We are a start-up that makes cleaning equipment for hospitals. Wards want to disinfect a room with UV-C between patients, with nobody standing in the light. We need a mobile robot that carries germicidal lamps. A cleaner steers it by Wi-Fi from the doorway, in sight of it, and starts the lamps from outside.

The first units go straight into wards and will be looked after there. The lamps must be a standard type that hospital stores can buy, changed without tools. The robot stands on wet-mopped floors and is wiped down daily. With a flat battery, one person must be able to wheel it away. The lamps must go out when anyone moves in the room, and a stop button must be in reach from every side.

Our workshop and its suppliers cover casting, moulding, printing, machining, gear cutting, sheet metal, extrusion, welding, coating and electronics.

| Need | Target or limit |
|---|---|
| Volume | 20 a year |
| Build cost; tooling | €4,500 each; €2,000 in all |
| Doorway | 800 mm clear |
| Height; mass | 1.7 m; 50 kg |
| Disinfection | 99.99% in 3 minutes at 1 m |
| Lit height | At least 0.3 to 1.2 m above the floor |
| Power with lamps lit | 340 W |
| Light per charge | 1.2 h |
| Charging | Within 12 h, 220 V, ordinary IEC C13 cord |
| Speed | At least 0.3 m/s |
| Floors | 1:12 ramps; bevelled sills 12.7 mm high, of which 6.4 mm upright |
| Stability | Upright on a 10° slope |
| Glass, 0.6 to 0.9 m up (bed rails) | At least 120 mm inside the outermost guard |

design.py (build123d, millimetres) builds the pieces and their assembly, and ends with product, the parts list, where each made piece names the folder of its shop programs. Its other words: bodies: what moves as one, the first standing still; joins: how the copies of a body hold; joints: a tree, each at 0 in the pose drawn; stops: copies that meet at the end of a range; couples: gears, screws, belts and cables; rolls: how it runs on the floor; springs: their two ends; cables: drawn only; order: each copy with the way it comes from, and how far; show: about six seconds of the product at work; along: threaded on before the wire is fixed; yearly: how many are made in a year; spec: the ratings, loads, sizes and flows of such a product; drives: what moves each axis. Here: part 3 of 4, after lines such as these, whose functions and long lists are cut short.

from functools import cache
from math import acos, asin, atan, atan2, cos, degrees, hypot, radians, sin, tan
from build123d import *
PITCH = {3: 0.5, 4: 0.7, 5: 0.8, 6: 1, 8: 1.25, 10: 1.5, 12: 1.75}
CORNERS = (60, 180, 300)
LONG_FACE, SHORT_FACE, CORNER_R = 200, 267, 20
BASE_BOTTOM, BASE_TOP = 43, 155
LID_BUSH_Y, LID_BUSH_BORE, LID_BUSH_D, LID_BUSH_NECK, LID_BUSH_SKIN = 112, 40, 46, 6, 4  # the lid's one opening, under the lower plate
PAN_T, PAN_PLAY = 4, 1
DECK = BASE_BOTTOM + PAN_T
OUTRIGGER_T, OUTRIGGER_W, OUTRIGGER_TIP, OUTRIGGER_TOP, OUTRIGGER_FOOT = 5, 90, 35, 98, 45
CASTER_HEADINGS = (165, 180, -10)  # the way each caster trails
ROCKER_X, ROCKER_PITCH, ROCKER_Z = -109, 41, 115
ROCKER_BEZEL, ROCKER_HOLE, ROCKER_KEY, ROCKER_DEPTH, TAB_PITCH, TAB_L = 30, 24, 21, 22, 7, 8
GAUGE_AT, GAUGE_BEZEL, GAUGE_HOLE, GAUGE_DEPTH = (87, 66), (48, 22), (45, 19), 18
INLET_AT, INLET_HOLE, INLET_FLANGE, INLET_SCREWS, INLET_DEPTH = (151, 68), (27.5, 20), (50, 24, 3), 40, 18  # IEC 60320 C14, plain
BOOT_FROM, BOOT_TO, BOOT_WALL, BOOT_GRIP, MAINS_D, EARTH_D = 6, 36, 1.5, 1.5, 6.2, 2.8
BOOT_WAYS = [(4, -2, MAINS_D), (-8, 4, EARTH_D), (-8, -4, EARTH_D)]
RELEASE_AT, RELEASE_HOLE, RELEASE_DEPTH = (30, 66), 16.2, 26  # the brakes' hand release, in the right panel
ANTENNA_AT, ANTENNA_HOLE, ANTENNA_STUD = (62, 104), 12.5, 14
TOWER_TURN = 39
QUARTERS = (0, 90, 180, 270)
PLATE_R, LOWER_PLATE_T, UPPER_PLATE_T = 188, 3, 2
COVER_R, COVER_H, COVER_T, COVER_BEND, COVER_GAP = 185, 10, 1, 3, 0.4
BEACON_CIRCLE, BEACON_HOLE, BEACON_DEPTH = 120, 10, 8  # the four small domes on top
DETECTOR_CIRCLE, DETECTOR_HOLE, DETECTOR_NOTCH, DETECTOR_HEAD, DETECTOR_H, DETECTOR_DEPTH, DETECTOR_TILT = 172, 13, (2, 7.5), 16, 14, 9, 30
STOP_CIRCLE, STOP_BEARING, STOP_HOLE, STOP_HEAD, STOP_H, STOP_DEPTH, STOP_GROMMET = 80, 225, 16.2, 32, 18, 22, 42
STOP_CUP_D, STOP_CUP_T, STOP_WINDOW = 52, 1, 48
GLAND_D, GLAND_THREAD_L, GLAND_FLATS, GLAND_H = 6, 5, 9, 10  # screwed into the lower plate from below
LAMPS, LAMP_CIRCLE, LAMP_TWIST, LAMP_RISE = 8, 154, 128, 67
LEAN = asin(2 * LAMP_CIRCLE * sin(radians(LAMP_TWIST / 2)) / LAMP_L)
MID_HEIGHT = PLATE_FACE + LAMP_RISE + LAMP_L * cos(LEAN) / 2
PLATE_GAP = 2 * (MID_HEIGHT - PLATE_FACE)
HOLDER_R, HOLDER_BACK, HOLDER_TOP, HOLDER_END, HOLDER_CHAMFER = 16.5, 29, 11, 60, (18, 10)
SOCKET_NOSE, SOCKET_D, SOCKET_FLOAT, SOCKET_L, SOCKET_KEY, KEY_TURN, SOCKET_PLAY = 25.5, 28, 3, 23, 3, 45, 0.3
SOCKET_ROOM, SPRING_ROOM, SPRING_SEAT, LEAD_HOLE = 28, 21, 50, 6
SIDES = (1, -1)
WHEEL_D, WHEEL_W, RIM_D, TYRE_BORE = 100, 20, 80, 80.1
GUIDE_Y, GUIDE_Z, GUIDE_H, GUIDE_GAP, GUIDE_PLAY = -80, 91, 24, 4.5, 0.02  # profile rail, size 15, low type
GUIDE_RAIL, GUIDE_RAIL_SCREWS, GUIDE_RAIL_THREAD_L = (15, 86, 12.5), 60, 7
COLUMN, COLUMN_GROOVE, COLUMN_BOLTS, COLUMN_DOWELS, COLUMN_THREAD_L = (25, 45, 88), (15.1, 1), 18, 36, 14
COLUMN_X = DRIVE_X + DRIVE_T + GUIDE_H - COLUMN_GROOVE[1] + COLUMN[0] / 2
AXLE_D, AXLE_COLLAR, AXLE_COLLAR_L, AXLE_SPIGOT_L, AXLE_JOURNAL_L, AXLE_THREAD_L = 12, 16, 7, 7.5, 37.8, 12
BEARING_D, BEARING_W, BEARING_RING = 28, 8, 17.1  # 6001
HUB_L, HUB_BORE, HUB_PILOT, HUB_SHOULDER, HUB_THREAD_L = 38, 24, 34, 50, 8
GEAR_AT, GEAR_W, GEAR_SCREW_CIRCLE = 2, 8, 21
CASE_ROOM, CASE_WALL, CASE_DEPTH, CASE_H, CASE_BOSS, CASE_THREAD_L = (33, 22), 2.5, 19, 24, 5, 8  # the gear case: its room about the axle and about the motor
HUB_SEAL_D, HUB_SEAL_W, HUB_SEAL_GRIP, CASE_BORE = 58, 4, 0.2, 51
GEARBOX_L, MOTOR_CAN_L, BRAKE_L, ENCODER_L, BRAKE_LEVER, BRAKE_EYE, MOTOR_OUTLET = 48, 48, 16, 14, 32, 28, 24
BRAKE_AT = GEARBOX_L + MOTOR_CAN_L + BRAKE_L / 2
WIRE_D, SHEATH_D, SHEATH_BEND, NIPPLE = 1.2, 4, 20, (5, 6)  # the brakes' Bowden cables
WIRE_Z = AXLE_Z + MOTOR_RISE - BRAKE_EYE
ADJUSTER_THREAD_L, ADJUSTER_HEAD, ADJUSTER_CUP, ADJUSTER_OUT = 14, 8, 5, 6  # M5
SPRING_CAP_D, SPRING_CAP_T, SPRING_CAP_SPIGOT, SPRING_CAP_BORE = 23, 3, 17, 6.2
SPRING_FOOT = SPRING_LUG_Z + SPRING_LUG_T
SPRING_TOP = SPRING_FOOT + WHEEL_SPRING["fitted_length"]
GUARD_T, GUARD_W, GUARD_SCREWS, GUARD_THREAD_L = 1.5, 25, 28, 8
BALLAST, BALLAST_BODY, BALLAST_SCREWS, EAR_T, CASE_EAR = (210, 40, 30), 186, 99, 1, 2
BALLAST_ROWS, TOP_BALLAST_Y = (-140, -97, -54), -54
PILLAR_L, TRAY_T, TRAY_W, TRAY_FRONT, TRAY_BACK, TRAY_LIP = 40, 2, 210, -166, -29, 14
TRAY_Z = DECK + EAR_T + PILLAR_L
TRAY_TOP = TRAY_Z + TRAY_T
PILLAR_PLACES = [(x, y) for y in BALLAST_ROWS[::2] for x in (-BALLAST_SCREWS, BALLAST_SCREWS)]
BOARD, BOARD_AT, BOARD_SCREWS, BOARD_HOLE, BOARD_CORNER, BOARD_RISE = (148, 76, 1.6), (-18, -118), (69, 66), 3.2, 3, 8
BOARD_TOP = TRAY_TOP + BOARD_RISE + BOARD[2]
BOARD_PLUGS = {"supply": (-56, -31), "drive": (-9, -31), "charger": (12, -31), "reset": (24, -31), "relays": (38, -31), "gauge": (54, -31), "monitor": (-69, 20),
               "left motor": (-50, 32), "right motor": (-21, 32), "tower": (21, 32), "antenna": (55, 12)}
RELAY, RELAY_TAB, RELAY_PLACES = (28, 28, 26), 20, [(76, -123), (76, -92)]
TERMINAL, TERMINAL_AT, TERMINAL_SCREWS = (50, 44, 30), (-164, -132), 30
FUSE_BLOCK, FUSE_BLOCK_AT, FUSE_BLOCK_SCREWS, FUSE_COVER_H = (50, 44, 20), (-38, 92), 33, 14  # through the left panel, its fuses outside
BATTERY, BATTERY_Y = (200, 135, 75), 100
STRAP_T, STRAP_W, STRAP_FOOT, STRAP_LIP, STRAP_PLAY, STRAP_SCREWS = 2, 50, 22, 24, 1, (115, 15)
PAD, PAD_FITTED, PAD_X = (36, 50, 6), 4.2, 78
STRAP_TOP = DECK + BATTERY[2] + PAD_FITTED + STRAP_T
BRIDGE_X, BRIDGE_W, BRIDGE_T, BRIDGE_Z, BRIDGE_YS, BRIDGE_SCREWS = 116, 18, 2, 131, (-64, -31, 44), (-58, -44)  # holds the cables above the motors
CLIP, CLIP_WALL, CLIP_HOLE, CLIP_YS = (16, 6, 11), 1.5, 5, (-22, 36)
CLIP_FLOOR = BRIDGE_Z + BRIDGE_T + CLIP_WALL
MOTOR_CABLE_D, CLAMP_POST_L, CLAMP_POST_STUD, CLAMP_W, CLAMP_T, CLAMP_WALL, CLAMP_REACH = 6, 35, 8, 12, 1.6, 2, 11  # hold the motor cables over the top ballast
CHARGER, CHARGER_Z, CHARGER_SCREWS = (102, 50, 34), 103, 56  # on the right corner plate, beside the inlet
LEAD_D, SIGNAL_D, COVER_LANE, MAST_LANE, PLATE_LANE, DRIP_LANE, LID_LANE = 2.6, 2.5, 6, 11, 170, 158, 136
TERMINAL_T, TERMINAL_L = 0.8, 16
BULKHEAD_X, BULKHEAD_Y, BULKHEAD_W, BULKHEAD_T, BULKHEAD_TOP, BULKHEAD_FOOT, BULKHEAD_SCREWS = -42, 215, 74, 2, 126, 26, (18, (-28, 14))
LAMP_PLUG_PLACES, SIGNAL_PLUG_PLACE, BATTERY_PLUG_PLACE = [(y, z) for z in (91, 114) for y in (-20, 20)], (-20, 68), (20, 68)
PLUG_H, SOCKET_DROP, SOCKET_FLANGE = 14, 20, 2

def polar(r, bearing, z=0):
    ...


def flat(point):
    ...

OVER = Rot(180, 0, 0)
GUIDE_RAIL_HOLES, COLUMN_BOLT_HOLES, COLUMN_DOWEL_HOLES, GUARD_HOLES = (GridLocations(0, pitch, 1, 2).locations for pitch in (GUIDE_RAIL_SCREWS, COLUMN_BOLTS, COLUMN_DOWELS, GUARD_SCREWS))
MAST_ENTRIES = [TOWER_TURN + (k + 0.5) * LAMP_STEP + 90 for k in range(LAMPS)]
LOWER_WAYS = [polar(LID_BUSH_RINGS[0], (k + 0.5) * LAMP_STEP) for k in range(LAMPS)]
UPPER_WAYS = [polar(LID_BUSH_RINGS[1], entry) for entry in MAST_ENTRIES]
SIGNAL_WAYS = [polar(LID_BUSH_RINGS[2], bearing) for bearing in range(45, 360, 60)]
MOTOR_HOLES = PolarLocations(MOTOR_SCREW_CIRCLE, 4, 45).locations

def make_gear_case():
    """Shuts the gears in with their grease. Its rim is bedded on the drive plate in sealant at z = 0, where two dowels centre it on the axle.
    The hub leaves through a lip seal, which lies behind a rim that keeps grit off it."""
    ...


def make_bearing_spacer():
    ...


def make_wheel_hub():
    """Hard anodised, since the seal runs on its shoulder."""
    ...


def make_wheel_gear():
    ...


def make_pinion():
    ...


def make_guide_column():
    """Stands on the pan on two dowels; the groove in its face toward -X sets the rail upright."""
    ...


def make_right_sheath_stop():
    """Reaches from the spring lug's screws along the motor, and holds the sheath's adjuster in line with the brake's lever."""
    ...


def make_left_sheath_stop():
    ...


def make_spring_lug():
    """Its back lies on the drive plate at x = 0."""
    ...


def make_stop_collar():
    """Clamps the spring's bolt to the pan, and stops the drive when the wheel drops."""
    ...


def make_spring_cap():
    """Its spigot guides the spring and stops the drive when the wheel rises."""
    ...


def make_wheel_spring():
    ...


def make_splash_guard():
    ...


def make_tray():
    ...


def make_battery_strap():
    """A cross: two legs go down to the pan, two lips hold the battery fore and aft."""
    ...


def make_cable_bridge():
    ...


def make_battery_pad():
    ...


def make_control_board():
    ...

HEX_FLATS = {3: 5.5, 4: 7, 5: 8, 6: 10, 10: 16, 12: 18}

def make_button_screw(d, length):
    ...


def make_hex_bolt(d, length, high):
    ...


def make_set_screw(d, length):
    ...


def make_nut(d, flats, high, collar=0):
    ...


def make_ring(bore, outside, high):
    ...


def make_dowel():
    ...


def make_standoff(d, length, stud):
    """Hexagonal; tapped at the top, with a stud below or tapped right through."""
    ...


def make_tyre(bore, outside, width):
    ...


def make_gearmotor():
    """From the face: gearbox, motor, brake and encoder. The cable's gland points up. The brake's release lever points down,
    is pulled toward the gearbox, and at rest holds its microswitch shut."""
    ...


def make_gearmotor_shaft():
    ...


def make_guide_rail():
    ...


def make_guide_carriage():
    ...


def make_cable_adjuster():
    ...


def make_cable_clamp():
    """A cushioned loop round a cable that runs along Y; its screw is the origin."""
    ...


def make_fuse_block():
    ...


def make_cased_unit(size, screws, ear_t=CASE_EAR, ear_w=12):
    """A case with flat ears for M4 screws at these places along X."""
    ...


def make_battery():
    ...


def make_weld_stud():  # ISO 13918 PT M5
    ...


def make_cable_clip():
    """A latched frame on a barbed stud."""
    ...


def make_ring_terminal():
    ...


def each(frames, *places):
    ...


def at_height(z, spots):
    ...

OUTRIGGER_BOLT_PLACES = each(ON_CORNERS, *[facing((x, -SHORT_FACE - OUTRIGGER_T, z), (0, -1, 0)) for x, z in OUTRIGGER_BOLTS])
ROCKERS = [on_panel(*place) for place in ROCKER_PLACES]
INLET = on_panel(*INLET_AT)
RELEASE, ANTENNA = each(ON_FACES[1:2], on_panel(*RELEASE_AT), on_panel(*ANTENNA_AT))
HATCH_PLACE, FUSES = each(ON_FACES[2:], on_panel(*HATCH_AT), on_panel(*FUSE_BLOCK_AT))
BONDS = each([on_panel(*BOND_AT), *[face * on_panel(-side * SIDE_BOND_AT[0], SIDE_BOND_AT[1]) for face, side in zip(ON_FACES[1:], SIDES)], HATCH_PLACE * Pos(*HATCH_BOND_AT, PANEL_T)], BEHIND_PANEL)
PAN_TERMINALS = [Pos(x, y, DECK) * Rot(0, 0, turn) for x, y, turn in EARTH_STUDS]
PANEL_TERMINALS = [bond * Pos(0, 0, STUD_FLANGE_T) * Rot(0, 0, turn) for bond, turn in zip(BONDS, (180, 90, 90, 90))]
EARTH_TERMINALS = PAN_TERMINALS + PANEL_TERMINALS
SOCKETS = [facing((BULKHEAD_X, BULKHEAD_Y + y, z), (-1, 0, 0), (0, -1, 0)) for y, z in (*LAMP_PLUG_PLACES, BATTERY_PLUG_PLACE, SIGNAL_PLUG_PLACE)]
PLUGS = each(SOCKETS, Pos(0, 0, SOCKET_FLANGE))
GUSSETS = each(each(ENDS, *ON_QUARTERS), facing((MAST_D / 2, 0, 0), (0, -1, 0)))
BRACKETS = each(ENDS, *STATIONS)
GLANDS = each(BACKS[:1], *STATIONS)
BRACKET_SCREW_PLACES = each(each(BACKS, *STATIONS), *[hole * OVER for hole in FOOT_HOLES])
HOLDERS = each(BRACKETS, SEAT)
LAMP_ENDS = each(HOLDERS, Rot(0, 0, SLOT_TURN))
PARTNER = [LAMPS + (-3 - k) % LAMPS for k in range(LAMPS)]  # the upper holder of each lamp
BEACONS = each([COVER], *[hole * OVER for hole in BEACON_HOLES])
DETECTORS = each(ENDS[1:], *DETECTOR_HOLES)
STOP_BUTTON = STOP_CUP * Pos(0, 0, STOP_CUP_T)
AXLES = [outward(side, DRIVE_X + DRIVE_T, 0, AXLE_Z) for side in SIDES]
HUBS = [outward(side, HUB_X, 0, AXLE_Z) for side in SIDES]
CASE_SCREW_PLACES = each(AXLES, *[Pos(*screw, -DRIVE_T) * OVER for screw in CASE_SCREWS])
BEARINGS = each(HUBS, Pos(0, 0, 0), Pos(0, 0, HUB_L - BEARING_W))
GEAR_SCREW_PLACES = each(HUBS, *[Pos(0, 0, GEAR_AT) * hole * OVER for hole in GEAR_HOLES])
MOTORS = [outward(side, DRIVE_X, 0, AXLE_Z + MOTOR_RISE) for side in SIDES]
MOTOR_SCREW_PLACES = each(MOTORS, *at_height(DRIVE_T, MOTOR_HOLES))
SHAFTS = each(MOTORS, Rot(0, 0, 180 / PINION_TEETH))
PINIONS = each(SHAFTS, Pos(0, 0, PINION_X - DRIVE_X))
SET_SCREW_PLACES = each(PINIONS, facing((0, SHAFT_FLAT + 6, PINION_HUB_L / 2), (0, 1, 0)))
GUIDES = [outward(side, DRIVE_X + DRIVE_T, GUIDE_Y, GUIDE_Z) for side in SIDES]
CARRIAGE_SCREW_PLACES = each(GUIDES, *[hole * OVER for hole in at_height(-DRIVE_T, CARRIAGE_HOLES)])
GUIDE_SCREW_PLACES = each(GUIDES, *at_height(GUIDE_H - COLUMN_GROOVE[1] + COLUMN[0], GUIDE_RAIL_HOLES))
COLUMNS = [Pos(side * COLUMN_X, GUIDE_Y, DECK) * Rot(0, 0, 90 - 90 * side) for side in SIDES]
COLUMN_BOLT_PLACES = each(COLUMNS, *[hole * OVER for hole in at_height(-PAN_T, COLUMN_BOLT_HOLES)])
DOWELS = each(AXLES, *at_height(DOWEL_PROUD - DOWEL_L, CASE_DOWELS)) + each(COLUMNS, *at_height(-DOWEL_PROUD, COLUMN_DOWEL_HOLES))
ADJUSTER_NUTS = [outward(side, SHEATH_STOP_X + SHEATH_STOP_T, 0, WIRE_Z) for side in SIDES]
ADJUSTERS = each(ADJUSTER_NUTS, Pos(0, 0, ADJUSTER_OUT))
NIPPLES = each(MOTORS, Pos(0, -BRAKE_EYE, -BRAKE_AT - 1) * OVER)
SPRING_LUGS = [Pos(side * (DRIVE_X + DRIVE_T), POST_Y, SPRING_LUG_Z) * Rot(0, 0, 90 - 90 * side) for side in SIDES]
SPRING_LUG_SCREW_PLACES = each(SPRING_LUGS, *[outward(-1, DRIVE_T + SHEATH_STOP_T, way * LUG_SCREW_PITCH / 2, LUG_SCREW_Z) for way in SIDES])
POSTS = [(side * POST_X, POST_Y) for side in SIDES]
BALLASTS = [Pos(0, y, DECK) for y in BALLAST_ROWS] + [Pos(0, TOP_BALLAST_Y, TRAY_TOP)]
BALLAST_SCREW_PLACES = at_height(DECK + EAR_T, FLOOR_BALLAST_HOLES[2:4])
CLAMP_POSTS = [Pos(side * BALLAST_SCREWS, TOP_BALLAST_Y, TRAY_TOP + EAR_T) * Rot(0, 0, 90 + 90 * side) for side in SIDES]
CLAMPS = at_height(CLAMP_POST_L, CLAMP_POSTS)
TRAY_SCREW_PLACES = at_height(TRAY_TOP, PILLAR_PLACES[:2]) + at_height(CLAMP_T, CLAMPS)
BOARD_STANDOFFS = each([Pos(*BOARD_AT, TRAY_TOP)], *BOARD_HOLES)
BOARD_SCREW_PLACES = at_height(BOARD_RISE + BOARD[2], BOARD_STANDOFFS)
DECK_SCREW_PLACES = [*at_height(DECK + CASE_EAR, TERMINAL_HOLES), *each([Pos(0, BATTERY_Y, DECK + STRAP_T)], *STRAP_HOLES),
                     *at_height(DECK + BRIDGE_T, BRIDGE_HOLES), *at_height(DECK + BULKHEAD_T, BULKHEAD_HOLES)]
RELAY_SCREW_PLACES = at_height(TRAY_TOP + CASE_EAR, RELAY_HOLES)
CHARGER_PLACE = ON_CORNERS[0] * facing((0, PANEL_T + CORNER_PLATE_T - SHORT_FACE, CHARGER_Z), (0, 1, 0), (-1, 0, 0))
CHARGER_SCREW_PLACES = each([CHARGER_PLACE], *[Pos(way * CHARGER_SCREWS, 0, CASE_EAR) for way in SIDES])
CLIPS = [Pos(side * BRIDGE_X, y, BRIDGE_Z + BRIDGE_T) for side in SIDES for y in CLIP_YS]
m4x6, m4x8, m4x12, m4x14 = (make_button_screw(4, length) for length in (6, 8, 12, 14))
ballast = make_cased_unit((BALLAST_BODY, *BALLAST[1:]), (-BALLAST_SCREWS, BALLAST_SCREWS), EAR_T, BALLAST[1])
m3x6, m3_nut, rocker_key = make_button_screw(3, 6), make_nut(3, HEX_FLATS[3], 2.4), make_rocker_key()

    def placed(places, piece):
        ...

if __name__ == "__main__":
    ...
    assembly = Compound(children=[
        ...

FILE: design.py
        *placed(HUBS, make_wheel_hub()),  # Wheel hub
        *placed(each(HUBS, Pos(0, 0, HUB_L - WHEEL_W / 2)), make_tyre(TYRE_BORE, WHEEL_D, WHEEL_W)),  # Drive tyre
        *placed(BEARINGS, make_ring(AXLE_D, BEARING_RING, BEARING_W)),  # Bearing inner ring
        *placed(BEARINGS, make_ring(BEARING_RING + 0.6, BEARING_D, BEARING_W)),  # Bearing outer ring
        *placed(each(HUBS, Pos(0, 0, BEARING_W)), make_bearing_spacer()),  # Bearing spacer
        *placed(each(HUBS, Pos(0, 0, GEAR_AT)), make_wheel_gear()),  # Wheel gear
        *placed(GEAR_SCREW_PLACES, m4x14),  # Gear screw, thread lock
        *placed(AXLES, make_gear_case()),  # Gear case
        *placed(each(AXLES, Pos(0, 0, CASE_DEPTH)), make_ring(HUB_SHOULDER, HUB_SEAL_D + HUB_SEAL_GRIP, HUB_SEAL_W)),  # Hub seal
        *placed(CASE_SCREW_PLACES, m4x14),  # Case screw, thread lock
        *placed(DOWELS, make_dowel()),  # Dowel
        *placed(MOTORS, make_gearmotor()),  # Gearmotor
        *placed(SHAFTS, make_gearmotor_shaft()),  # Gearmotor shaft
        *placed(MOTOR_SCREW_PLACES, m4x14),  # Motor screw, thread lock
        *placed(PINIONS, make_pinion()),  # Pinion
        *placed(SET_SCREW_PLACES, make_set_screw(4, 6)),  # Set screw, thread lock
        *placed(COLUMNS, make_guide_column()),  # Guide column
        *placed(COLUMN_BOLT_PLACES, make_hex_bolt(6, 16, 4)),  # Column bolt, thread lock
        *placed(GUIDES, make_guide_rail()),  # Guide rail
        *placed(GUIDE_SCREW_PLACES, make_button_screw(5, 30)),  # Guide screw, thread lock
        *placed(GUIDES, make_guide_carriage()),  # Guide carriage
        *placed(CARRIAGE_SCREW_PLACES, m4x12),  # Drive plate screw, thread lock
        *placed([Pos(side * COLUMN_X, 0) for side in SIDES], make_splash_guard()),  # Splash guard
        *placed(each(COLUMNS, *at_height(COLUMN[2] + GUARD_T, GUARD_HOLES)), m4x8),  # Guard screw, thread lock
        make_right_sheath_stop(),  # Right sheath stop-1
        make_left_sheath_stop(),  # Left sheath stop-1
        *placed(ADJUSTERS, make_cable_adjuster()),  # Cable adjuster
        *placed(ADJUSTER_NUTS, make_nut(5, HEX_FLATS[5], 2.5)),  # Adjuster nut
        *placed(NIPPLES, make_ring(WIRE_D, *NIPPLE)),  # Cable nipple
        *placed(SPRING_LUGS, make_spring_lug()),  # Spring lug
        *placed(SPRING_LUG_SCREW_PLACES, m4x14),  # Lug screw, thread lock
        *placed(at_height(DECK, POSTS), make_stop_collar()),  # Stop collar
        *placed(each(at_height(BASE_BOTTOM, POSTS), OVER), make_hex_bolt(6, 100, 4)),  # Spring bolt
        *placed(at_height(SPRING_FOOT, POSTS), make_wheel_spring()),  # Wheel spring
        *placed(at_height(SPRING_TOP, POSTS), make_spring_cap()),  # Spring cap
        *placed(at_height(SPRING_TOP + SPRING_CAP_T, POSTS), make_nut(6, HEX_FLATS[6], 5.2, 1.8)),  # Spring nut
        Pos(0, BATTERY_Y, DECK) * make_battery(),  # Battery-1
        *placed([Pos(side * PAD_X, BATTERY_Y, STRAP_TOP - STRAP_T - PAD[2]) for side in SIDES], make_battery_pad()),  # Battery pad
        Pos(0, BATTERY_Y, DECK) * make_battery_strap(),  # Battery strap-1
        *placed([Pos(side * BRIDGE_X, 0) for side in SIDES], make_cable_bridge()),  # Cable bridge
        *placed(CLIPS, make_cable_clip()),  # Cable clip
        CHARGER_PLACE * make_cased_unit(CHARGER, (-CHARGER_SCREWS, CHARGER_SCREWS)),  # Charger-1
        FUSES * make_fuse_block(),  # Fuse block-1
        *placed(DECK_SCREW_PLACES + BALLAST_SCREW_PLACES + CHARGER_SCREW_PLACES, m4x6),  # Unit screw, thread lock
        *placed(RELAY_SCREW_PLACES, m4x8),  # Relay screw
        *placed(each(RELAY_SCREW_PLACES, Pos(0, 0, -CASE_EAR - TRAY_T) * OVER), make_nut(4, HEX_FLATS[4], 3.2)),  # Relay nut, thread lock
        *placed(BALLASTS, ballast),  # Ballast
        *placed(at_height(DECK + EAR_T, PILLAR_PLACES), make_standoff(4, PILLAR_L, 6)),  # Tray pillar
        Pos(0, 0, TRAY_Z) * make_tray(),  # Tray-1
        *placed(TRAY_SCREW_PLACES, m4x8),  # Tray screw, thread lock
        *placed(CLAMP_POSTS, make_standoff(4, CLAMP_POST_L, CLAMP_POST_STUD)),  # Clamp post
        *placed(CLAMPS, make_cable_clamp()),  # Cable clamp
        *placed(at_height(TRAY_TOP, RELAY_PLACES), make_cased_unit(RELAY, (RELAY_TAB,))),  # Lamp relay
        Pos(*TERMINAL_AT, DECK) * make_cased_unit(TERMINAL, (-TERMINAL_SCREWS, TERMINAL_SCREWS)),  # Terminal block-1
        *placed(BOARD_STANDOFFS, make_standoff(3, BOARD_RISE, 6)),  # Board standoff
        *placed(each(BOARD_STANDOFFS, Pos(0, 0, -TRAY_T) * OVER), m3_nut),  # Standoff nut, thread lock
        Pos(*BOARD_AT, TRAY_TOP + BOARD_RISE) * make_control_board(),  # Control board-1
        *placed(BOARD_SCREW_PLACES, m3x6),  # Board screw, thread lock
        *placed(each(PAN_TERMINALS, Pos(0, 0, -PAN_T) * OVER), make_button_screw(5, 12)),  # Earth stud
        *placed(BONDS, make_weld_stud()),  # Panel earth stud
        *placed(EARTH_TERMINALS, make_ring_terminal()),  # Earth terminal
        *placed(each(EARTH_TERMINALS, Pos(0, 0, TERMINAL_T)), make_nut(5, HEX_FLATS[5], 4.7, 1.5)),  # Earth nut
    ])


# Wiring

def spot(place, x=0, y=0, z=0):
    return (place * Pos(x, y, z)).position


def axis_of(place):
    return spot(place, z=1) - place.position


def cable(d, finish, *corners, starts_on="base", bend=None):
    """A cable that runs straight from corner to corner and bends round each at a little over three diameters, or at the radius `bend`."""
    corners = [Vector(corner) for corner in corners]
    ways = [(b - a).normalized() for a, b in zip(corners, corners[1:])]
    through = [(corners[0], ways[0])]
    for corner, a, b in zip(corners[1:], ways, ways[1:]):
        reach = max((bend or 3.3 * d) * tan(radians(a.get_angle(b)) / 2), d)
        through += [(corner - a * reach, a), (corner + b * reach, b)]
    through.append((corners[-1], ways[-1]))
    tidy = lambda v, digits: [round(c, digits) for c in v]
    return {"d": d, "finish": finish, "through": [[starts_on if k < 2 else "base", tidy(p, 2), tidy(way, 4)] for k, (p, way) in enumerate(through)]}


def plug(name, z, pin=0):
    """Down from the height z into that plug of the control board."""
    x, y = (a + b for a, b in zip(BOARD_AT, BOARD_PLUGS[name]))
    return (x + pin, y, z), (x + pin, y, BOARD_TOP)


def tab(rocker, which, clear):
    """Out of a rocker's tab, and straight on for `clear`."""
    return [spot(ROCKERS[rocker], which * TAB_PITCH, 0, -ROCKER_DEPTH - TAB_L - run) for run in (0, clear)]


def rise(x, y, top, z):
    return [(x, y, top), (x, y, z)]


def to_plug(k, slot, pin, layer):
    """Down through that place in the lid's bush, over the battery, and into the back of a plug."""
    x, y, z = slot.X, LID_BUSH_Y + slot.Y, LID_LANE - slot.Y / 8
    return [(x, y, z), (BULKHEAD_X - 30 + x / 2, BATTERY_Y + 80, z), *[spot(PLUGS[k], pin, layer, PLUG_H + run) for run in (12, 0)]]


def down_the_mast(r, entry, top, slot):
    """From under the cover, down the mast, and under the lower plate to above the lid's bush."""
    z = PLATE_LANE + 5 + slot.Y / 8
    return [polar(r, entry, top), polar(r, entry, top - 40), (slot.X, slot.Y, z + 50), (slot.X, slot.Y, z), (slot.X, LID_BUSH_Y + slot.Y, z)]


def lamp_leads(k):
    """The two leads of a lamp, from its sockets to the plug of its ballast. The upper one comes down the mast.
    The lower one has a bow in its spring for the socket's float, is gripped by its gland, and dips to the lid before it climbs over the bush."""
    way, lower, upper, entry = SIDES[k % 2], HOLDERS[k], HOLDERS[PARTNER[k]], MAST_ENTRIES[k]
    outer, inner = LOWER_WAYS[k], UPPER_WAYS[k]
    foot, slot = Vector(*flat(GLANDS[k].position), DRIP_LANE), outer + (0, LID_BUSH_Y, DRIP_LANE)
    back, climb = (foot - slot).normalized().rotate(Axis.Z, 6), Vector(0, 0, PLATE_LANE - DRIP_LANE)
    bow = [spot(lower, x, 0, -drop) for x, drop in ((0, SOCKET_L), (0, SOCKET_L + 4), (5, (SOCKET_L + SPRING_SEAT) / 2), (0, SPRING_SEAT - 4), (0, HOLDER_END - 2))]
    return [cable(LEAD_D, "black PTFE", *bow, spot(GLANDS[k], z=GLAND_THREAD_L + 3), foot, slot + back * 27, slot + back * 13 + climb, slot + climb, *to_plug(k // 2, outer, 5 * way, -2.5)),
            cable(LEAD_D, "black PTFE", *[spot(upper, z=-drop) for drop in (SOCKET_L, (LAMP_RISE + UPPER_PLATE_T + COVER_LANE) / cos(LEAN))], polar(100, entry, PLATE_TOP + COVER_LANE),
                  *down_the_mast(MAST_LANE, entry, PLATE_TOP + COVER_LANE, inner), *to_plug(k // 2, inner, 5 * way, 2.5))]


def signal_lead(k, entry, *start):
    """A screened lead from the top, down the middle of the mast to the signal plug."""
    slot = max(SIGNAL_WAYS, key=polar(1, entry).dot)
    return cable(SIGNAL_D, "grey PTFE", *start, *down_the_mast(MAST_LANE - 7, entry, Vector(start[-1]).Z, slot), *to_plug(-1, slot, 2.6 * (k - 2.5), 0))


def detector_lead(k):
    entry, z = TOWER_TURN - QUARTERS[k], -UPPER_PLATE_T - COVER_LANE / 2
    return signal_lead(k, entry, *[spot(DETECTORS[k], 0, y, z) for y in (DETECTOR_NOTCH[1] - 0.1, DETECTOR_CIRCLE - 60)], polar(40, entry, PLATE_TOP + COVER_LANE / 2))


def beacon_side(k, toward):
    """Where a lead leaves that warning lamp."""
    centre = spot(BEACONS[k], z=-COVER_T - 1.4)
    return centre + (Vector(toward.X, toward.Y, centre.Z) - centre).normalized() * (BEACON_HOLE / 2 - 0.1)


def socket_back(k, run):
    return [spot(SOCKETS[k], z=-SOCKET_DROP - r) for r in (run, 0)]


def over_bridge(side, x, z, start=CLIP_YS[0] - 8):
    """Rearward through both clips of a bridge, at that place in them."""
    return [(side * (BRIDGE_X + x), y, CLIP_FLOOR + z) for y in (start, CLIP_YS[1] + 12)]


def ballast_end(k, end, offset, run):
    return [spot(BALLASTS[k], end * x, offset, BALLAST[2] / 2) for x in (BALLAST_BODY / 2, run)]


def lamp_cable(k, offset, x, z, socket, corner):
    """From a ballast over the right bridge and round the battery to its socket."""
    start = ballast_end(k, 1, offset, BRIDGE_X + x)
    return cable(5, GREY, *start, *over_bridge(1, x, z, start[1].Y + 3), (*corner, SOCKETS[socket].position.Z), *socket_back(socket, 50))


def fuse_back(x, y, run=24):
    return [spot(FUSES, x, y, -FUSE_BLOCK[2] - r) for r in (run, 0)]


def battery_leads(k, finish):
    """One pole: the pack's own lead lies slack behind it and ends in its plug; the socket's lead goes on to the fuse block."""
    pin, back, lane, low, high = 5 * SIDES[k], BATTERY_Y + BATTERY[1] / 2, BATTERY_Y + BATTERY[1] / 2 + 5, DECK + 6 + 5 * k, DECK + 30 + 5 * k
    into_plug, out_of_socket = [spot(PLUGS[-2], pin, 0, PLUG_H + run) for run in (16 + 6 * k, 0)], [spot(SOCKETS[-2], pin, 0, -SOCKET_DROP - run) for run in (0, 15 + 6 * k)]
    fuse_end = [spot(FUSES, -FUSE_BLOCK[0] / 2 - run, high - FUSE_BLOCK_AT[1], -FUSE_BLOCK[2] / 2) for run in (27, 0)]
    return [cable(4, finish, (70, back, low), (70, back + 16, low), (30, back + 16, low), (0, lane, low), (into_plug[0].X - 6, lane, low), *into_plug),
            cable(4, finish, *out_of_socket, (out_of_socket[1].X, BULKHEAD_Y - 10, high), (out_of_socket[1].X, lane, high), *fuse_end)]


def earth_lead(k, run, across):
    """From a panel's stud in a loop down to its own stud in the pan."""
    start, top = (spot(PANEL_TERMINALS[k], -TERMINAL_L - up, 0, 2) for up in (0, 20))
    foot, end = (spot(PAN_TERMINALS[k], -TERMINAL_L - out, 0, 2) for out in (run, 0))
    return cable(EARTH_D, EARTH, start, top, spot(PANEL_TERMINALS[k], -TERMINAL_L - 20, across, 12), foot, end)


def terminal(x, y, z):
    """Down from the height z into the terminal block."""
    return rise(TERMINAL_AT[0] + x, TERMINAL_AT[1] + y, TERMINAL_TOP, z)[::-1]


def inlet_back(k, run):
    return [spot(INLET, *BOOT_WAYS[k][:2], -z) for z in (INLET_DEPTH, BOOT_TO + run)]


def charger_face(x, y, run):
    return [spot(CHARGER_PLACE, x, y, CHARGER[2] + r) for r in (0, run)]


def motor_cable(k, run, *onward):
    """From the motor's gland in a free bend to its clamp, which takes the flexing off the plug."""
    start, clamp = spot(MOTORS[k], 0, MOTOR_OUTLET, BRAKE_L / 2 - 1 - BRAKE_AT), spot(CLAMPS[k], CLAMP_REACH, 0, CLAMP_T / 2)
    return cable(MOTOR_CABLE_D, GREY, start, start + axis_of(MOTORS[k]) * 14, (clamp.X, 8, clamp.Z), (clamp.X, clamp.Y - run, clamp.Z), *onward, starts_on=f"{SIDE_WORDS[k]} drive")


def release_cable(k):
    """A Bowden cable. Its wire draws the brake's lever outward, toward the gearbox; its sheath bears in the adjuster, and runs past the battery to the knob.
    The left one first turns round under its motor."""
    body, x, low = f"{SIDE_WORDS[k]} drive", BRIDGE_X - 4 + 6 * k, DECK + 8
    cup, nipple = spot(ADJUSTERS[k], z=ADJUSTER_HEAD - ADJUSTER_CUP), spot(NIPPLES[k], z=NIPPLE[1])
    way = [(-74, 0, WIRE_Z), (-89, 22, low + 3), (-121, 22, low), (-121, -22, low - 4), (x, -22, low - 4)] if k else [(72, 0, WIRE_Z), (x, 0, low)]
    return [cable(WIRE_D, "stainless steel", nipple, cup, starts_on=body),
            cable(SHEATH_D, BLACK, cup, *way, *[spot(RELEASE, 3 - 6 * k, 0, -RELEASE_DEPTH - run) for run in (22, 0)], starts_on=body, bend=SHEATH_BEND)]


PLATE_TOP, RELAY_TOP, TERMINAL_TOP = MID_HEIGHT + PLATE_GAP / 2 + UPPER_PLATE_T, TRAY_TOP + RELAY[2], DECK + TERMINAL[2]
RED, BLACK, GREY, EARTH = "red rubber", "black rubber", "grey rubber", "#7fb222 rubber"
SIDE_WORDS, CASTER_WORDS = ("right", "left"), ("right", "rear", "left")
STOP_ENTRY = TOWER_TURN - STOP_BEARING

# Rails. Mains 220 V, 0.4 A, stays in the front right corner: inlet under its boot, 130 of H05VV-F 2 x 0.75, charger with its own fuse.
# Earth goes to a stud in the pan and to one in the front panel. Both side panels and the hatch have a welded stud and a lead (1.5 mm2) to a stud of their own
# in the pan. The coat is masked at the studs, and in the seats of the lid's screws and spacers, which bond the lid and the tower.
# Battery 25.6 V, 30 A at most, 4 mm2: the pack's touch-proof plug behind the hatch, which is mated last and drawn first; then the fuse block,
# with ways for the charger (5 A, 0.75 mm2), the lamps (20 A, 2.5 mm2) and the controls (10 A, 1 mm2). Its fuses are changed from outside.
# Lamp rail 25.6 V, 13 A: lamp rocker, relay 1, relay 2, terminal block; there a 5 A fuse for each ballast (0.75 mm2) and 1 A for the monitor (0.35 mm2).
# These blow only when a ballast fails. Each ballast feeds two lamps through a socket and plug behind the hatch.
# Control rail 25.6 V, 6.6 A at most: main rocker, board; there 5 V, 1 A for detectors, warning lamps and buzzer, and 3.3 V, 0.5 A for controller and encoders.
# The controller flashes the warning lamps from arming on. A live lamp rail lights them by itself, and feeds the 5 V even with the main rocker off.
# Stop chain 25.6 V, fused at 0.5 A: the charger's contact (open while the cord is live), the switch at each brake's lever (open while it is released by hand),
# the stop button, then the board's self-holding relay, which only the reset rocker pulls in. One of its poles feeds both lamp relay coils (70 mA each).
# The other feeds, through the drive rocker, both brakes (170 mA each), the motor relay and, behind a diode, the two DRV8871 bridges (1.4 A rated, 2.9 A peak each).
# A ten-core cable with a latched 5 A plug takes power (0.5 mm2), brake, lever switch and encoder (0.14 mm2) to each gearmotor.
# The motor relay parts both motors from the bridges whenever the chain is open or dead, so that a robot wheeled by hand neither charges them nor brakes.
# Return: while it drives, a diode leads the motors' braking current back to the controls' fuse; a surge diode clamps the bridges' rail if that fuse is out.
# The four detectors, the warning lamps and the stop button reach the board by the signal plug: left out, it opens the chain and reads as a person.
# The gauge, the antenna and the lamp rail's monitor have a cable each. No two plugs on the board are alike.
# Red and black wires in the base are single cores; grey cables carry both poles. Each lamp lead is a pair, one core to each pin.
# Cables to the upper lamp sockets and the tower's plugs are cut 30 longer than drawn, those to the panels and the hatch 100; crimps and housings are left out
CABLES = [
    cable(MAINS_D, "white rubber", *inlet_back(0, 10), (172, -134, DECK + 7), *[spot(CHARGER_PLACE, -4, -CHARGER[1] / 2 - run, CHARGER[2] / 2) for run in (24, 0)]),
    cable(EARTH_D, EARTH, *inlet_back(1, 11), (143, -153, 100), (143, *tuple(spot(PANEL_TERMINALS[0], z=2))[1:]), spot(PANEL_TERMINALS[0], -TERMINAL_L, 0, 2)),
    cable(EARTH_D, EARTH, *inlet_back(2, 5), *[spot(PAN_TERMINALS[0], -TERMINAL_L - run, 0, 2) for run in (7, 0)]),
    earth_lead(1, 20, 30), earth_lead(2, 20, -30), earth_lead(3, 22, -26),
    cable(5, GREY, *charger_face(25, 14, 24), (125, -146, 141), (-100, -140, 142), *over_bridge(-1, -5, 8.2, -110), *fuse_back(0, 16)),
    cable(4, GREY, *charger_face(35, 4, 18), (128, -154, 132), *plug("charger", 132)),
    *battery_leads(0, RED), *battery_leads(1, BLACK),
    cable(4, BLACK, *terminal(20, 14, 112)[::-1], *over_bridge(-1, 5.5, 2.2, -104), *fuse_back(18, 16)),
    cable(3.5, RED, *tab(0, -1, 18), *over_bridge(-1, 1.5, 2, -110), *fuse_back(17, 6, 28)),
    cable(2.6, RED, *tab(1, -1, 9), (-100, -152, 130), *over_bridge(-1, -2, 1.6, -110), *fuse_back(8, 6, 26)),
    cable(2.6, RED, *plug("supply", 124, -4)[::-1], *over_bridge(-1, -5.5, 1.6, -80), *fuse_back(0, 6, 20)),
    cable(3.5, RED, *tab(0, 1, 12), (-92, -134, 134), *rise(72, -131, RELAY_TOP, 134)[::-1]),
    cable(3.5, RED, *rise(84, -119, RELAY_TOP, 129), *rise(84, -93, RELAY_TOP, 129)[::-1]),
    cable(3.5, RED, *rise(70, -102, RELAY_TOP, 130), (-105, -120, 124), *terminal(20, 2, 112)),
    cable(2.6, RED, *tab(1, 1, 9), *plug("supply", ROCKER_Z + 6)),
    cable(2.6, BLACK, *plug("supply", 128, 4)[::-1], (-125, -146, 122), *terminal(20, -8, 106)),
    cable(3.5, BLACK, *tab(0, 0, 14), (-135, -160, 104), *terminal(8, -18, 100)),
    cable(2.6, BLACK, *tab(1, 0, 8), (-90, -157, 106), (-122, -152, 100), *terminal(20, -16, 95)),
    cable(2.6, RED, *tab(2, -1, 8), *plug("drive", ROCKER_Z + 3, -2)),
    cable(2.6, RED, *tab(2, 1, 8), *plug("drive", ROCKER_Z + 3, 2)),
    cable(1.6, RED, *tab(3, -1, 8), *plug("reset", ROCKER_Z, -1.2)),
    cable(1.6, RED, *tab(3, 0, 8), *plug("reset", ROCKER_Z, 1.2)),
    cable(3.2, GREY, *rise(GAUGE_AT[0], GAUGE_DEPTH - 6 - LONG_FACE, GAUGE_AT[1] + GAUGE_HOLE[1] / 2 - 0.1, 113), *plug("gauge", 113)),
    cable(3.2, GREY, *rise(66, -122, RELAY_TOP, 128), *plug("relays", 124, 2.5)),
    cable(3.2, GREY, *rise(66, -86, RELAY_TOP, 129), *plug("relays", 120, -2.5)),
    cable(1.6, RED, *plug("monitor", 116)[::-1], *terminal(20, 9, 108)),
    cable(5, GREY, *ballast_end(0, -1, -8, 116), (TERMINAL_AT[0] + TERMINAL[0] / 2, BALLAST_ROWS[0] - 8, DECK + BALLAST[2] / 2)),
    cable(5, GREY, *ballast_end(1, -1, -16, 116), (TERMINAL_AT[0] + TERMINAL[0] / 2, BALLAST_ROWS[1] - 16, DECK + BALLAST[2] / 2)),
    cable(5, GREY, *ballast_end(2, -1, -14, 116), (-116, -110, 100), *terminal(8, 18, 100)),
    cable(5, GREY, *ballast_end(3, -1, -12, 120), (-120, -109, 107), *terminal(-4, 18, 107)),
    lamp_cable(0, 11, -5.3, 8, 0, (107, 174)), lamp_cable(1, -11, 0, 2.7, 1, (112, 182)), lamp_cable(2, -14, 5.3, 2.7, 3, (113, 180)), lamp_cable(3, -11, -5.3, 2.7, 2, (107, 174)),
    cable(5, GREY, *plug("tower", 136)[::-1], (80, -66, 140), *over_bridge(1, 0, 8, -45), (110, 177, SIGNAL_PLUG_PLACE[1]), *socket_back(-1, 50)),
    cable(2.5, BLACK, *plug("antenna", 124)[::-1], (80, -76, 136), *over_bridge(1, 5.3, 8, -54), *[spot(ANTENNA, z=-ANTENNA_STUD - run) for run in (10, 0)]),
    motor_cable(0, 26, (-5, -79, 128), *plug("right motor", 132)),
    motor_cable(1, 12, *plug("left motor", 126)),
    *release_cable(0), *release_cable(1),
    *[lead for k in range(LAMPS) for lead in lamp_leads(k)],
    *[detector_lead(k) for k in range(len(DETECTORS))],
    signal_lead(4, STOP_ENTRY, spot(STOP_BUTTON, 0, STOP_HOLE / 2 - 0.1, 4 - STOP_DEPTH), *[polar(STOP_GROMMET, STOP_ENTRY, z) for z in (PLATE_TOP + STOP_CUP_T + 4 - STOP_DEPTH, PLATE_TOP + COVER_LANE + 1)]),
    signal_lead(5, STOP_ENTRY + 180, beacon_side(0, Vector())),
    *[cable(SIGNAL_D, "grey PTFE", beacon_side(a, BEACONS[b].position), beacon_side(b, BEACONS[a].position)) for a, b in ((0, 1), (0, 3), (3, 2))],
]


# Order of assembly

UP, DOWN = [0, 0, 1], [0, 0, -1]


def named(name, *numbers):
    return [f"{name}-{n}" for n in numbers]


def share(name, k, count):
    """The k-th lot of `count` copies."""
    return named(name, *range(k * count + 1, (k + 1) * count + 1))


def put(copies, way, travel):
    return {"put": [copies] if isinstance(copies, str) else copies, "from": [round(c, 5) for c in way], "travel": travel}


def put_along(name, places, numbers=None, travel=25):
    """Each copy along its own axis; those that come the same way share a step."""
    steps = {}
    for n in numbers or range(1, len(places) + 1):
        steps.setdefault(tuple(round(c, 5) + 0 for c in axis_of(places[n - 1])), []).append(f"{name}-{n}")
    return [put(copies, way, travel) for way, copies in steps.items()]


def first(*copies):
    return {"put": list(copies)}

def drive_unit(k):
    n, side, word = k + 1, SIDES[k], SIDE_WORDS[k]
    out, inward = [side, 0, 0], [-side, 0, 0]
    wheel = [first(f"Wheel hub-{n}"), put(f"Drive tyre-{n}", out, 30), put([f"Bearing inner ring-{2 * n - 1}", f"Bearing outer ring-{2 * n - 1}"], inward, 15),
             put(f"Bearing spacer-{n}", out, 35), put([f"Bearing inner ring-{2 * n}", f"Bearing outer ring-{2 * n}"], out, 15),
             {"group": f"{word} gear case", "steps": [first(f"Gear case-{n}"), put(f"Hub seal-{n}", inward, 30)]}, put(f"@{word} gear case", inward, 25),
             put(f"Wheel gear-{n}", inward, 30), put(share("Gear screw, thread lock", k, 4), inward, 30)]
    guide = [first(f"Guide column-{n}"), put(share("Dowel", 2 + k, 2), DOWN, 15), put([f"Guide rail-{n}", f"Guide carriage-{n}"], inward, 15), put(share("Guide screw, thread lock", k, 2), out, 35)]
    stop = [first(f"{word.title()} sheath stop-1"), put(f"Adjuster nut-{n}", out, 10), put(f"Cable adjuster-{n}", out, 20)]
    unit = [first(f"Drive plate-{n}"), put([f"Stub axle-{n}", *share("Dowel", k, 2)], out, 15),
            put(f"Axle washer-{2 * n}", inward, 10), put(f"Axle screw, thread lock-{2 * n}", inward, 15),
            put([f"Gearmotor-{n}", f"Gearmotor shaft-{n}"], inward, 35), put(share("Motor screw, thread lock", k, 4), out, 20),
            put(f"Pinion-{n}", out, 25), *put_along("Set screw, thread lock", SET_SCREW_PLACES, [n], 12),
            {"group": f"{word} wheel set", "steps": wheel}, put(f"@{word} wheel set", out, 50), put(share("Case screw, thread lock", k, 4), inward, 25),
            put(f"Axle washer-{2 * n - 1}", out, 10), put(f"Axle screw, thread lock-{2 * n - 1}", out, 15),
            {"group": f"{word} sheath stop", "steps": stop}, put(f"@{word} sheath stop", BACK, 60),
            put(f"Spring lug-{n}", BACK, 30), put(share("Lug screw, thread lock", k, 2), inward, 20), put(f"Cable nipple-{n}", inward, 25),
            {"group": f"{word} guide", "steps": guide}, put(f"@{word} guide", out, 30), put(share("Drive plate screw, thread lock", k, 4), inward, 15)]
    return [put(f"Stop collar-{n}", UP, 110), {"group": f"{word} drive", "steps": unit}, {"put": [f"@{word} drive"], "path": [[0, 0, 24], [0, -10, 0], [0, 0, 140]]},
            put([f"Spring bolt-{n}", *share("Column bolt, thread lock", k, 2)], DOWN, 105), put(f"Wheel spring-{n}", UP, 90), put(f"Spring cap-{n}", UP, 80), put(f"Spring nut-{n}", UP, 45),
            put(f"Splash guard-{n}", UP, 30), put(share("Guard screw, thread lock", k, 2), UP, 30)]


def earthed(panel, k):
    """A panel with its welded stud."""
    inside = axis_of(BONDS[k])
    return [first(panel), put(f"Panel earth stud-{k + 1}", inside, 15), put(f"Earth terminal-{k + 5}", inside, 15), put(f"Earth nut-{k + 5}", inside, 15)]


def lamp_holder(k):
    n, along = k + 1, axis_of(HOLDERS[k])
    back = spot(HOLDERS[k], x=1) - HOLDERS[k].position
    steps = [first(f"Holder-{n}"), put(f"Socket spring-{n}", along, 50), put(f"Lamp socket-{n}", along, 25), put(f"Collar-{n}", along, 20),
             put(share("Collar screw", k, 2), along, 20), put(f"Holder bracket-{n}", back, 15), put(share("Holder screw", k, 2), back, 15)]
    return [{"group": f"holder {n}", "steps": steps}, put(f"@holder {n}", axis_of(BRACKETS[k]), 30)]


def guard_ring(k):
    return [{"group": f"ring {k + 1}", "steps": [first(f"Guard ring-{k + 1}"), put(share("Ring lug", k, 4), UP, 20)]}, put(f"@ring {k + 1}", (DOWN, UP)[k], 30)]


def lamp(k):
    """Slid in sideways with its pins in line, then given a quarter turn."""
    # By hand the lower end goes in first and presses its socket back, so that the upper end clears its own
    end = LAMP_ENDS[k]
    return {**put([f"UV lamp-{k + 1}", *named("Lamp cap", k + 1, PARTNER[k] + 1)], spot(end, x=1) - end.position, 260),
            "turn": {"at": list(end.position), "axis": list(axis_of(end)), "angle": 90}}


def caster(k):
    return [f"Caster stem-{k + 1}", f"Caster body-{k + 1}", f"Caster wheels-{k + 1}", *share("Caster tyre", k, 2)]


FRONT, BACK, LEFT = [0, -1, 0], [0, 1, 0], [-1, 0, 0]
ORDER = [
    first("Floor pan-1"), put(share("Corner plate", 0, 3), UP, 30), put(share("Short rail", 0, 3), UP, 30), put(share("Long rail", 0, 3), UP, 30),
    put(share("Rivet nut", 0, 6), UP, 20), put(share("Earth stud", 0, 4), DOWN, 20), put(share("Earth terminal", 0, 4), UP, 110), put(share("Earth nut", 0, 4), UP, 110),
    {"put": ["Charger-1"], "path": [list(axis_of(CHARGER_PLACE) * 40), [0, 0, 110]]}, put(share("Unit screw, thread lock", 7, 2), axis_of(CHARGER_PLACE), 40),
    *drive_unit(0), *drive_unit(1),
    {"put": ["Bulkhead-1"], "path": [[0, 0, 1], [0, -30, 0], [0, 0, 110]]}, {"put": ["Terminal block-1"], "path": [[0, 0, 1], [15, 0, 0], [0, 0, 110]]}, put("Battery-1", UP, 110),
    {"group": "strap", "steps": [first("Battery strap-1"), put(share("Battery pad", 0, 2), DOWN, 90)]}, put("@strap", UP, 110),
    *[step for k, word in enumerate(SIDE_WORDS) for step in ({"group": f"{word} bridge", "steps": [first(f"Cable bridge-{k + 1}"), put(share("Cable clip", k, 2), UP, 15)]}, put(f"@{word} bridge", UP, 110))],
    put(share("Ballast", 0, 3), UP, 110), put(share("Unit screw, thread lock", 0, 14), UP, 110), put(share("Tray pillar", 0, 4), UP, 110),
    put([*share("Tower socket", 0, 4), "Signal socket-1", "Battery socket-1"], LEFT, 110),
    {"group": "tray", "steps": [first("Tray-1"), put([*share("Lamp relay", 0, 2), *share("Board standoff", 0, 6)], UP, 20), put(share("Relay screw", 0, 2), UP, 30),
                                put(share("Relay nut, thread lock", 0, 2) + share("Standoff nut, thread lock", 0, 6), DOWN, 20),
                                put("Control board-1", UP, 20), put(share("Board screw, thread lock", 0, 6), UP, 20)]},
    put("@tray", UP, 80), put("Ballast-4", UP, 70), put(share("Clamp post", 0, 2), UP, 70), put(share("Cable clamp", 0, 2), UP, 30), put(share("Tray screw, thread lock", 0, 4), UP, 70),
    {"group": "front", "steps": [*earthed("Front panel-1", 0),
                                 *[put([f"Lit rocker switch-{n}", f"Red rocker-{n}"], FRONT, 40) for n in (1, 2)],
                                 put(["Rocker switch-1", "Black rocker-1"], FRONT, 40), put(["Reset switch-1", "Reset rocker-1"], FRONT, 40),
                                 put(["Battery gauge-1", "Mains inlet-1", "Label-1"], FRONT, 45), put(share("Inlet screw", 0, 2), FRONT, 15), put(share("Inlet nut, thread lock", 0, 2), BACK, 45),
                                 put("Inlet boot-1", BACK, 20)]},
    put("@front", FRONT, 90),
    {"group": "right side", "steps": [*earthed("Right panel-1", 1), put(["Antenna-1", "Brake release knob-1"], axis_of(ANTENNA), 35), put(["Antenna nut-1", "Panel nut-2"], -axis_of(ANTENNA), 35)]},
    put("@right side", axis_of(ANTENNA), 90),
    {"group": "left side", "steps": [*earthed("Left panel-1", 2), put(share("Clinch nut", 0, 6), -axis_of(FUSES), 10), put("Fuse block-1", axis_of(FUSES), 30),
                                     put(named("Panel screw", 5, 6), axis_of(FUSES), 25)]},
    put("@left side", axis_of(FUSES), 90),
    *[put(f"Outrigger-{k + 1}", polar(1, corner), 30) for k, corner in enumerate(CORNERS)], *put_along("Outrigger bolt, thread lock", OUTRIGGER_BOLT_PLACES),
    *[put(caster(k), DOWN, 30) for k in range(3)], put(share("Dome nut, thread lock", 0, 3), UP, 25),
    {"group": "lid", "steps": [first("Lid-1"), put([*share("Tower spacer", 0, 4), "Lid bush-1"], UP, 30), put([*share("Spacer bolt, thread lock", 0, 4), "Lid seal-1"], DOWN, 25)]},
    put("@lid", UP, 40),
    {"group": "tower", "steps": [
        first("Lower plate-1"), put("Mast-1", UP, 20), put(share("Gusset", 0, 4), UP, 20),
        *[put(f"Gusset-{k + 1}", spot(GUSSETS[k], x=1) - GUSSETS[k].position, 30) for k in range(4, 8)], put("Upper plate-1", UP, 20), put("Lead skirt-1", DOWN, 20),
        *guard_ring(0), *guard_ring(1), put(share("Lower ring screw, thread lock", 0, 8), UP, 15), put(share("Upper ring screw, thread lock", 0, 8), DOWN, 15),
        put("Mast bush-1", DOWN, 20), put("Mast bush-2", UP, 20),
        put(share("Lead gland", 0, LAMPS), DOWN, 35), put(share("Upper grommet", 0, LAMPS + 1), DOWN, 15), put(share("Cover standoff", 0, 4), UP, 15), put(share("Cover screw, thread lock", 0, 4), DOWN, 15),
        put("Stop button cup-1", UP, 15), put("Emergency stop button-1", UP, 40), put("Panel nut-1", DOWN, 25), put(share("Motion detector", 0, 4), DOWN, 20),
        *[step for k in range(2 * LAMPS) for step in lamp_holder(k)], *put_along("Bracket screw, thread lock", BRACKET_SCREW_PLACES),
        {"group": "cover", "steps": [first("Top cover-1"), put(share("Warning lamp", 0, 4), UP, 20)]}, put("@cover", UP, 30), put(share("Cover screw, thread lock", 1, 4), UP, 15)]},
    put("@tower", UP, 60), *[{"put": [f"Tower bolt, thread lock-{k + 1}"], "path": [[0, 0, 110], list(polar(200, TOWER_TURN + q))]} for k, q in enumerate(QUARTERS)],
    put(share("Lid screw, thread lock", 0, 6), UP, 60), put([*share("Tower plug", 0, 4), "Signal plug-1"], LEFT, 110),
    *[lamp(k) for k in range(LAMPS)], put("Battery plug-1", LEFT, 110),
    {"group": "hatch", "steps": earthed("Hatch cover-1", 3)}, put("@hatch", axis_of(HATCH_PLACE), 20), put(share("Panel screw", 0, 4), axis_of(HATCH_PLACE), 20),
]


# The product

def made(folder, material, finish, **more):
    return {"folder": folder, "material": material, "finish": finish, **more}


def bought(name, finish, material, grams, **more):
    return {"bought": name, "finish": finish, "material": material, "grams": grams, **more}


def standard(name):
    return {"bought": name, "finish": "stainless steel"}


def thread(male, d, start, end, x=0, y=0, pitch=None):
    return {"male": male, "d": d, "pitch": pitch or PITCH[d], "from": [x, y, start], "to": [x, y, end]}


def standoff_threads(d, length, stud):
    return [thread(True, d, 0, -stud), thread(False, d, length, length - 2 * d)]


def trailing(heading):
    return {f"{word} swivel": heading - drawn for word, drawn in zip(CASTER_WORDS, CASTER_HEADINGS)}


SHELL, FRAME, POLISHED, BLACK_PLASTIC = "#aab0b8 paint", "dark grey paint", "polished stainless steel", "black plastic"
STAINLESS, STEEL, ALLOY, SHEET_ALLOY = "stainless steel 304", "mild steel S235", "aluminium 6061-T6", "aluminium 5052-H32"
CASTER_UNIT, LAMP_UNIT = "twin-wheel swivel caster 80 mm, M10 stem, ball swivel, 60 kg", "germicidal UV-C lamp T8 36 W G13, 1200 mm"
MOTOR_UNIT = "geared DC motor 42 mm, 24 V 30 W, 19:1, 158 rpm, 1.1 N m, with power-off brake 0.08 N m 24 V 4 W and its release lever with microswitch, Hall encoder, suppression capacitors and cable gland"
GUIDE_UNIT = "profile rail linear guide size 15, sealed carriage EGH15CA on 86 mm of rail tapped from below"
LIT_ROCKER, ROCKER, RESET_ROCKER = "round lit rocker switch 24 V 20 A, snap-in", "round rocker switch 24 V 10 A, snap-in", "round momentary rocker switch 24 V 10 A, snap-in"

product = {
    "name": "UV-C disinfection mobile robot",
    "yearly": 20,
    "pieces": {
        "Floor pan": made("floor_pan", STEEL, FRAME),
        "Corner plate": made("corner_plate", STEEL, FRAME),
        "Short rail": made("short_rail", STEEL, FRAME),
        "Long rail": made("long_rail", STEEL, FRAME),
        "Front panel": made("front_panel", "steel DC01", SHELL),
        "Right panel": made("right_panel", "steel DC01", SHELL),
        "Left panel": made("left_panel", "steel DC01", SHELL),
        "Hatch cover": made("hatch_cover", "steel DC01", SHELL),
        "Lid": made("lid", ALLOY, SHELL),
        "Outrigger": made("outrigger", STEEL, SHELL),
        "Tower spacer": made("tower_spacer", ALLOY, "aluminium"),
        "Lower plate": made("lower_plate", STAINLESS, POLISHED),
        "Upper plate": made("upper_plate", STAINLESS, POLISHED),
        "Mast": made("mast", STAINLESS, POLISHED),
        "Gusset": made("gusset", STAINLESS, POLISHED),
        "Guard ring": made("guard_ring", STAINLESS, POLISHED),
        "Ring lug": made("ring_lug", STAINLESS, POLISHED),
        "Top cover": made("top_cover", SHEET_ALLOY, "aluminium"),
        "Holder bracket": made("holder_bracket", STAINLESS, POLISHED),
        "Holder": made("holder", "PA12", BLACK_PLASTIC),
        "Collar": made("collar", ALLOY, "polished aluminium"),
        "Socket spring": made("socket_spring", STAINLESS, "stainless steel"),
        "Drive plate": made("drive_plate", ALLOY, "aluminium"),
        "Stub axle": made("stub_axle", "stainless steel 303", "stainless steel"),
        "Bearing spacer": made("bearing_spacer", ALLOY, "aluminium"),
        "Wheel hub": made("wheel_hub", ALLOY, "hard anodised aluminium"),
        "Wheel gear": made("wheel_gear", "steel C45", "blackened steel"),
        "Pinion": made("pinion", "steel C45", "blackened steel"),
        "Gear case": made("gear_case", ALLOY, "aluminium"),
        "Guide column": made("guide_column", ALLOY, "aluminium"),
        "Splash guard": made("splash_guard", SHEET_ALLOY, "aluminium"),
        "Spring lug": made("spring_lug", STAINLESS, "stainless steel"),
        "Stop collar": made("stop_collar", "stainless steel 303", "stainless steel"),
        "Spring cap": made("spring_cap", "acetal (POM)", "white plastic"),
        "Wheel spring": made("wheel_spring", "spring steel", "steel"),
        "Tray": made("tray", SHEET_ALLOY, "aluminium"),
        "Cable bridge": made("cable_bridge", STAINLESS, "stainless steel"),
        "Bulkhead": made("bulkhead", STAINLESS, "stainless steel"),
        "Battery strap": made("battery_strap", SHEET_ALLOY, "aluminium"),
        "Battery pad": made("battery_pad", "foam", "black foam"),
        "Control board": made("control_board", "FR4", "green"),
        "Right sheath stop": made("right_sheath_stop", STAINLESS, "stainless steel"),
        "Left sheath stop": made("left_sheath_stop", STAINLESS, "stainless steel"),
        "Lead skirt": made("lead_skirt", STAINLESS, POLISHED),
        "UV lamp": bought(LAMP_UNIT, "#e4f8ff plastic", "glass", 150),
        "Lamp cap": bought(LAMP_UNIT, "aluminium", "aluminium", 4),
        "Lamp socket": bought("G13 twist-lock lamp socket insert with spring contacts, 500 V 2 A", "white plastic", "ceramic", 18),
        "Ballast": bought("twin electronic ballast 2 x 36 W T8, 24 V DC, for leads to 3 m", "white paint", "steel", 260),
        "Battery": bought("LiFePO4 battery 25.6 V 18 Ah with 30 A protection board and thermistor", "#2b5fa8 plastic", "plastic", 3900),
        "Charger": bought("LiFePO4 charger 220 V to 29.2 V 2 A, class II, with 2 A mains fuse, filter and interlock contact", BLACK_PLASTIC, "plastic", 380),
        "Fuse block": bought("panel-mount blade fuse block with negative bus and clip-on splash cover, fuses 20 A, 10 A and 5 A", BLACK_PLASTIC, "plastic", 90),
        "Lamp relay": bought("relay 24 V 30 A with mounting tab", BLACK_PLASTIC, "plastic", 36),
        "Terminal block": bought("fused distribution terminal block 30 A with negative bus, fuses 4 x 5 A and 1 A", "grey plastic", "plastic", 95),
        "Lit rocker switch": bought(LIT_ROCKER, BLACK_PLASTIC, "plastic", 9),
        "Red rocker": bought(LIT_ROCKER, "#ff3010 plastic", "plastic", 2),
        "Rocker switch": bought(ROCKER, BLACK_PLASTIC, "plastic", 9),
        "Black rocker": bought(ROCKER, BLACK_PLASTIC, "plastic", 2),
        "Reset switch": bought(RESET_ROCKER, BLACK_PLASTIC, "plastic", 9),
        "Reset rocker": bought(RESET_ROCKER, BLACK_PLASTIC, "plastic", 2),
        "Battery gauge": bought("battery gauge 24 V, snap-in", BLACK_PLASTIC, "plastic", 18),
        "Mains inlet": bought("IEC 60320 C14 mains inlet 250 V 10 A, screw flange", BLACK_PLASTIC, "plastic", 12),
        "Inlet boot": bought("insulating boot for a C14 inlet, flame-retardant", BLACK, "rubber", 6),
        "Label": bought("polyester label 42 x 42, self-adhesive", "#c4c9cf plastic", "PET", 1),
        "Emergency stop button": bought("emergency stop button 16 mm, latching, 32 mm head, metal body with potted lead, 24 V 2 A", "red plastic", "plastic", 30, threads=[thread(True, 16, 0, -14, pitch=1)]),
        "Stop button cup": bought("yellow guard cup 52 mm for a 16 mm stop button", "yellow plastic", "plastic", 5),
        "Brake release knob": bought("twist-lock pull knob with twin Bowden cable, M16", BLACK_PLASTIC, "plastic", 70, threads=[thread(True, 16, 0, -14, pitch=1)]),
        "Panel nut": bought("panel nut M16 x 1", "stainless steel", "stainless steel", 3, threads=[thread(False, 16, 0, 3, pitch=1)]),
        "Antenna": bought("Wi-Fi puck antenna, M12 stud", BLACK_PLASTIC, "plastic", 35, threads=[thread(True, 12, 0, -ANTENNA_STUD)]),
        "Motion detector": bought("passive infrared motion detector, angled head, 110 x 90 degrees, 5 m, 5 V 5 mA, output high while all is still, snap-in", BLACK_PLASTIC, "plastic", 5),
        "Warning lamp": bought("LED indicator 10 mm, amber, 5 V 20 mA, snap-in", "white plastic", "plastic", 2),
        "Tower socket": bought("8-way keyed panel socket 600 V, 4.2 mm pitch, snap-in for panels to 2.5 mm", BLACK_PLASTIC, "plastic", 7),
        "Tower plug": bought("8-way keyed plug 600 V, 4.2 mm pitch, with latch", BLACK_PLASTIC, "plastic", 7),
        "Signal socket": bought("10-way keyed panel socket 5 A, 3 mm pitch, snap-in for panels to 2.5 mm", "white plastic", "plastic", 4),
        "Signal plug": bought("10-way keyed plug 5 A, 3 mm pitch, with latch", "white plastic", "plastic", 4),
        "Battery socket": bought("2-way keyed panel socket 50 A, 10 mm pitch, snap-in for panels to 2.5 mm", "red plastic", "plastic", 10),
        "Battery plug": bought("2-way keyed plug 50 A, 10 mm pitch, touch-proof, with latch", "red plastic", "plastic", 10),
        "Lid seal": bought("self-adhesive closed-cell EPDM foam tape 4 x 3, 1.6 m", "#aab0b8 rubber", "foam", 3),
        "Lid bush": bought("rubber membrane cable entry for a 46 mm hole, 22 ways, IP65", BLACK, "rubber EPDM", 14),
        "Hub seal": bought("single-lip shaft seal G 50 x 58 x 4", BLACK, "rubber NBR", 5),
        "Lead gland": bought("miniature cable gland M6 for 2 to 3.2 mm, IP68", "stainless steel", "stainless steel", 4, threads=[thread(True, GLAND_D, 0, GLAND_THREAD_L)]),
        "Upper grommet": bought("push-in rubber grommet 6 x 10 x 2", BLACK, "rubber EPDM", 0.5),
        "Mast bush": bought("open rubber tube-end bush for 42 x 1.5 tube", BLACK, "rubber EPDM", 7),
        "Caster stem": bought(CASTER_UNIT, "zinc steel", "steel", 50, threads=[thread(True, 10, OUTRIGGER_TOP - OUTRIGGER_T, OUTRIGGER_TOP + 10)]),
        "Caster body": bought(CASTER_UNIT, "#b8bcc2 plastic", "PA6", 90),
        "Caster wheels": bought(CASTER_UNIT, "#8d9299 plastic", "PA6", 110),
        "Caster tyre": bought(CASTER_UNIT, BLACK, "TPU", 35),
        "Gearmotor": bought(MOTOR_UNIT, "steel", "steel", 660, threads=[thread(False, 4, 0, -8, *flat(hole.position)) for hole in MOTOR_HOLES]),
        "Gearmotor shaft": bought(MOTOR_UNIT, "steel", "steel", 14),
        "Drive tyre": bought("polyurethane tyre 100 x 20 x 80, for bonding", GREY, "TPU", 66),
        "Bearing inner ring": {"bought": "BEARING 6001"},
        "Bearing outer ring": {"bought": "BEARING 6001"},
        "Guide rail": bought(GUIDE_UNIT, "steel", "steel", 108, threads=[thread(False, 5, GUIDE_H, GUIDE_H - GUIDE_RAIL_THREAD_L, *flat(hole.position)) for hole in GUIDE_RAIL_HOLES]),
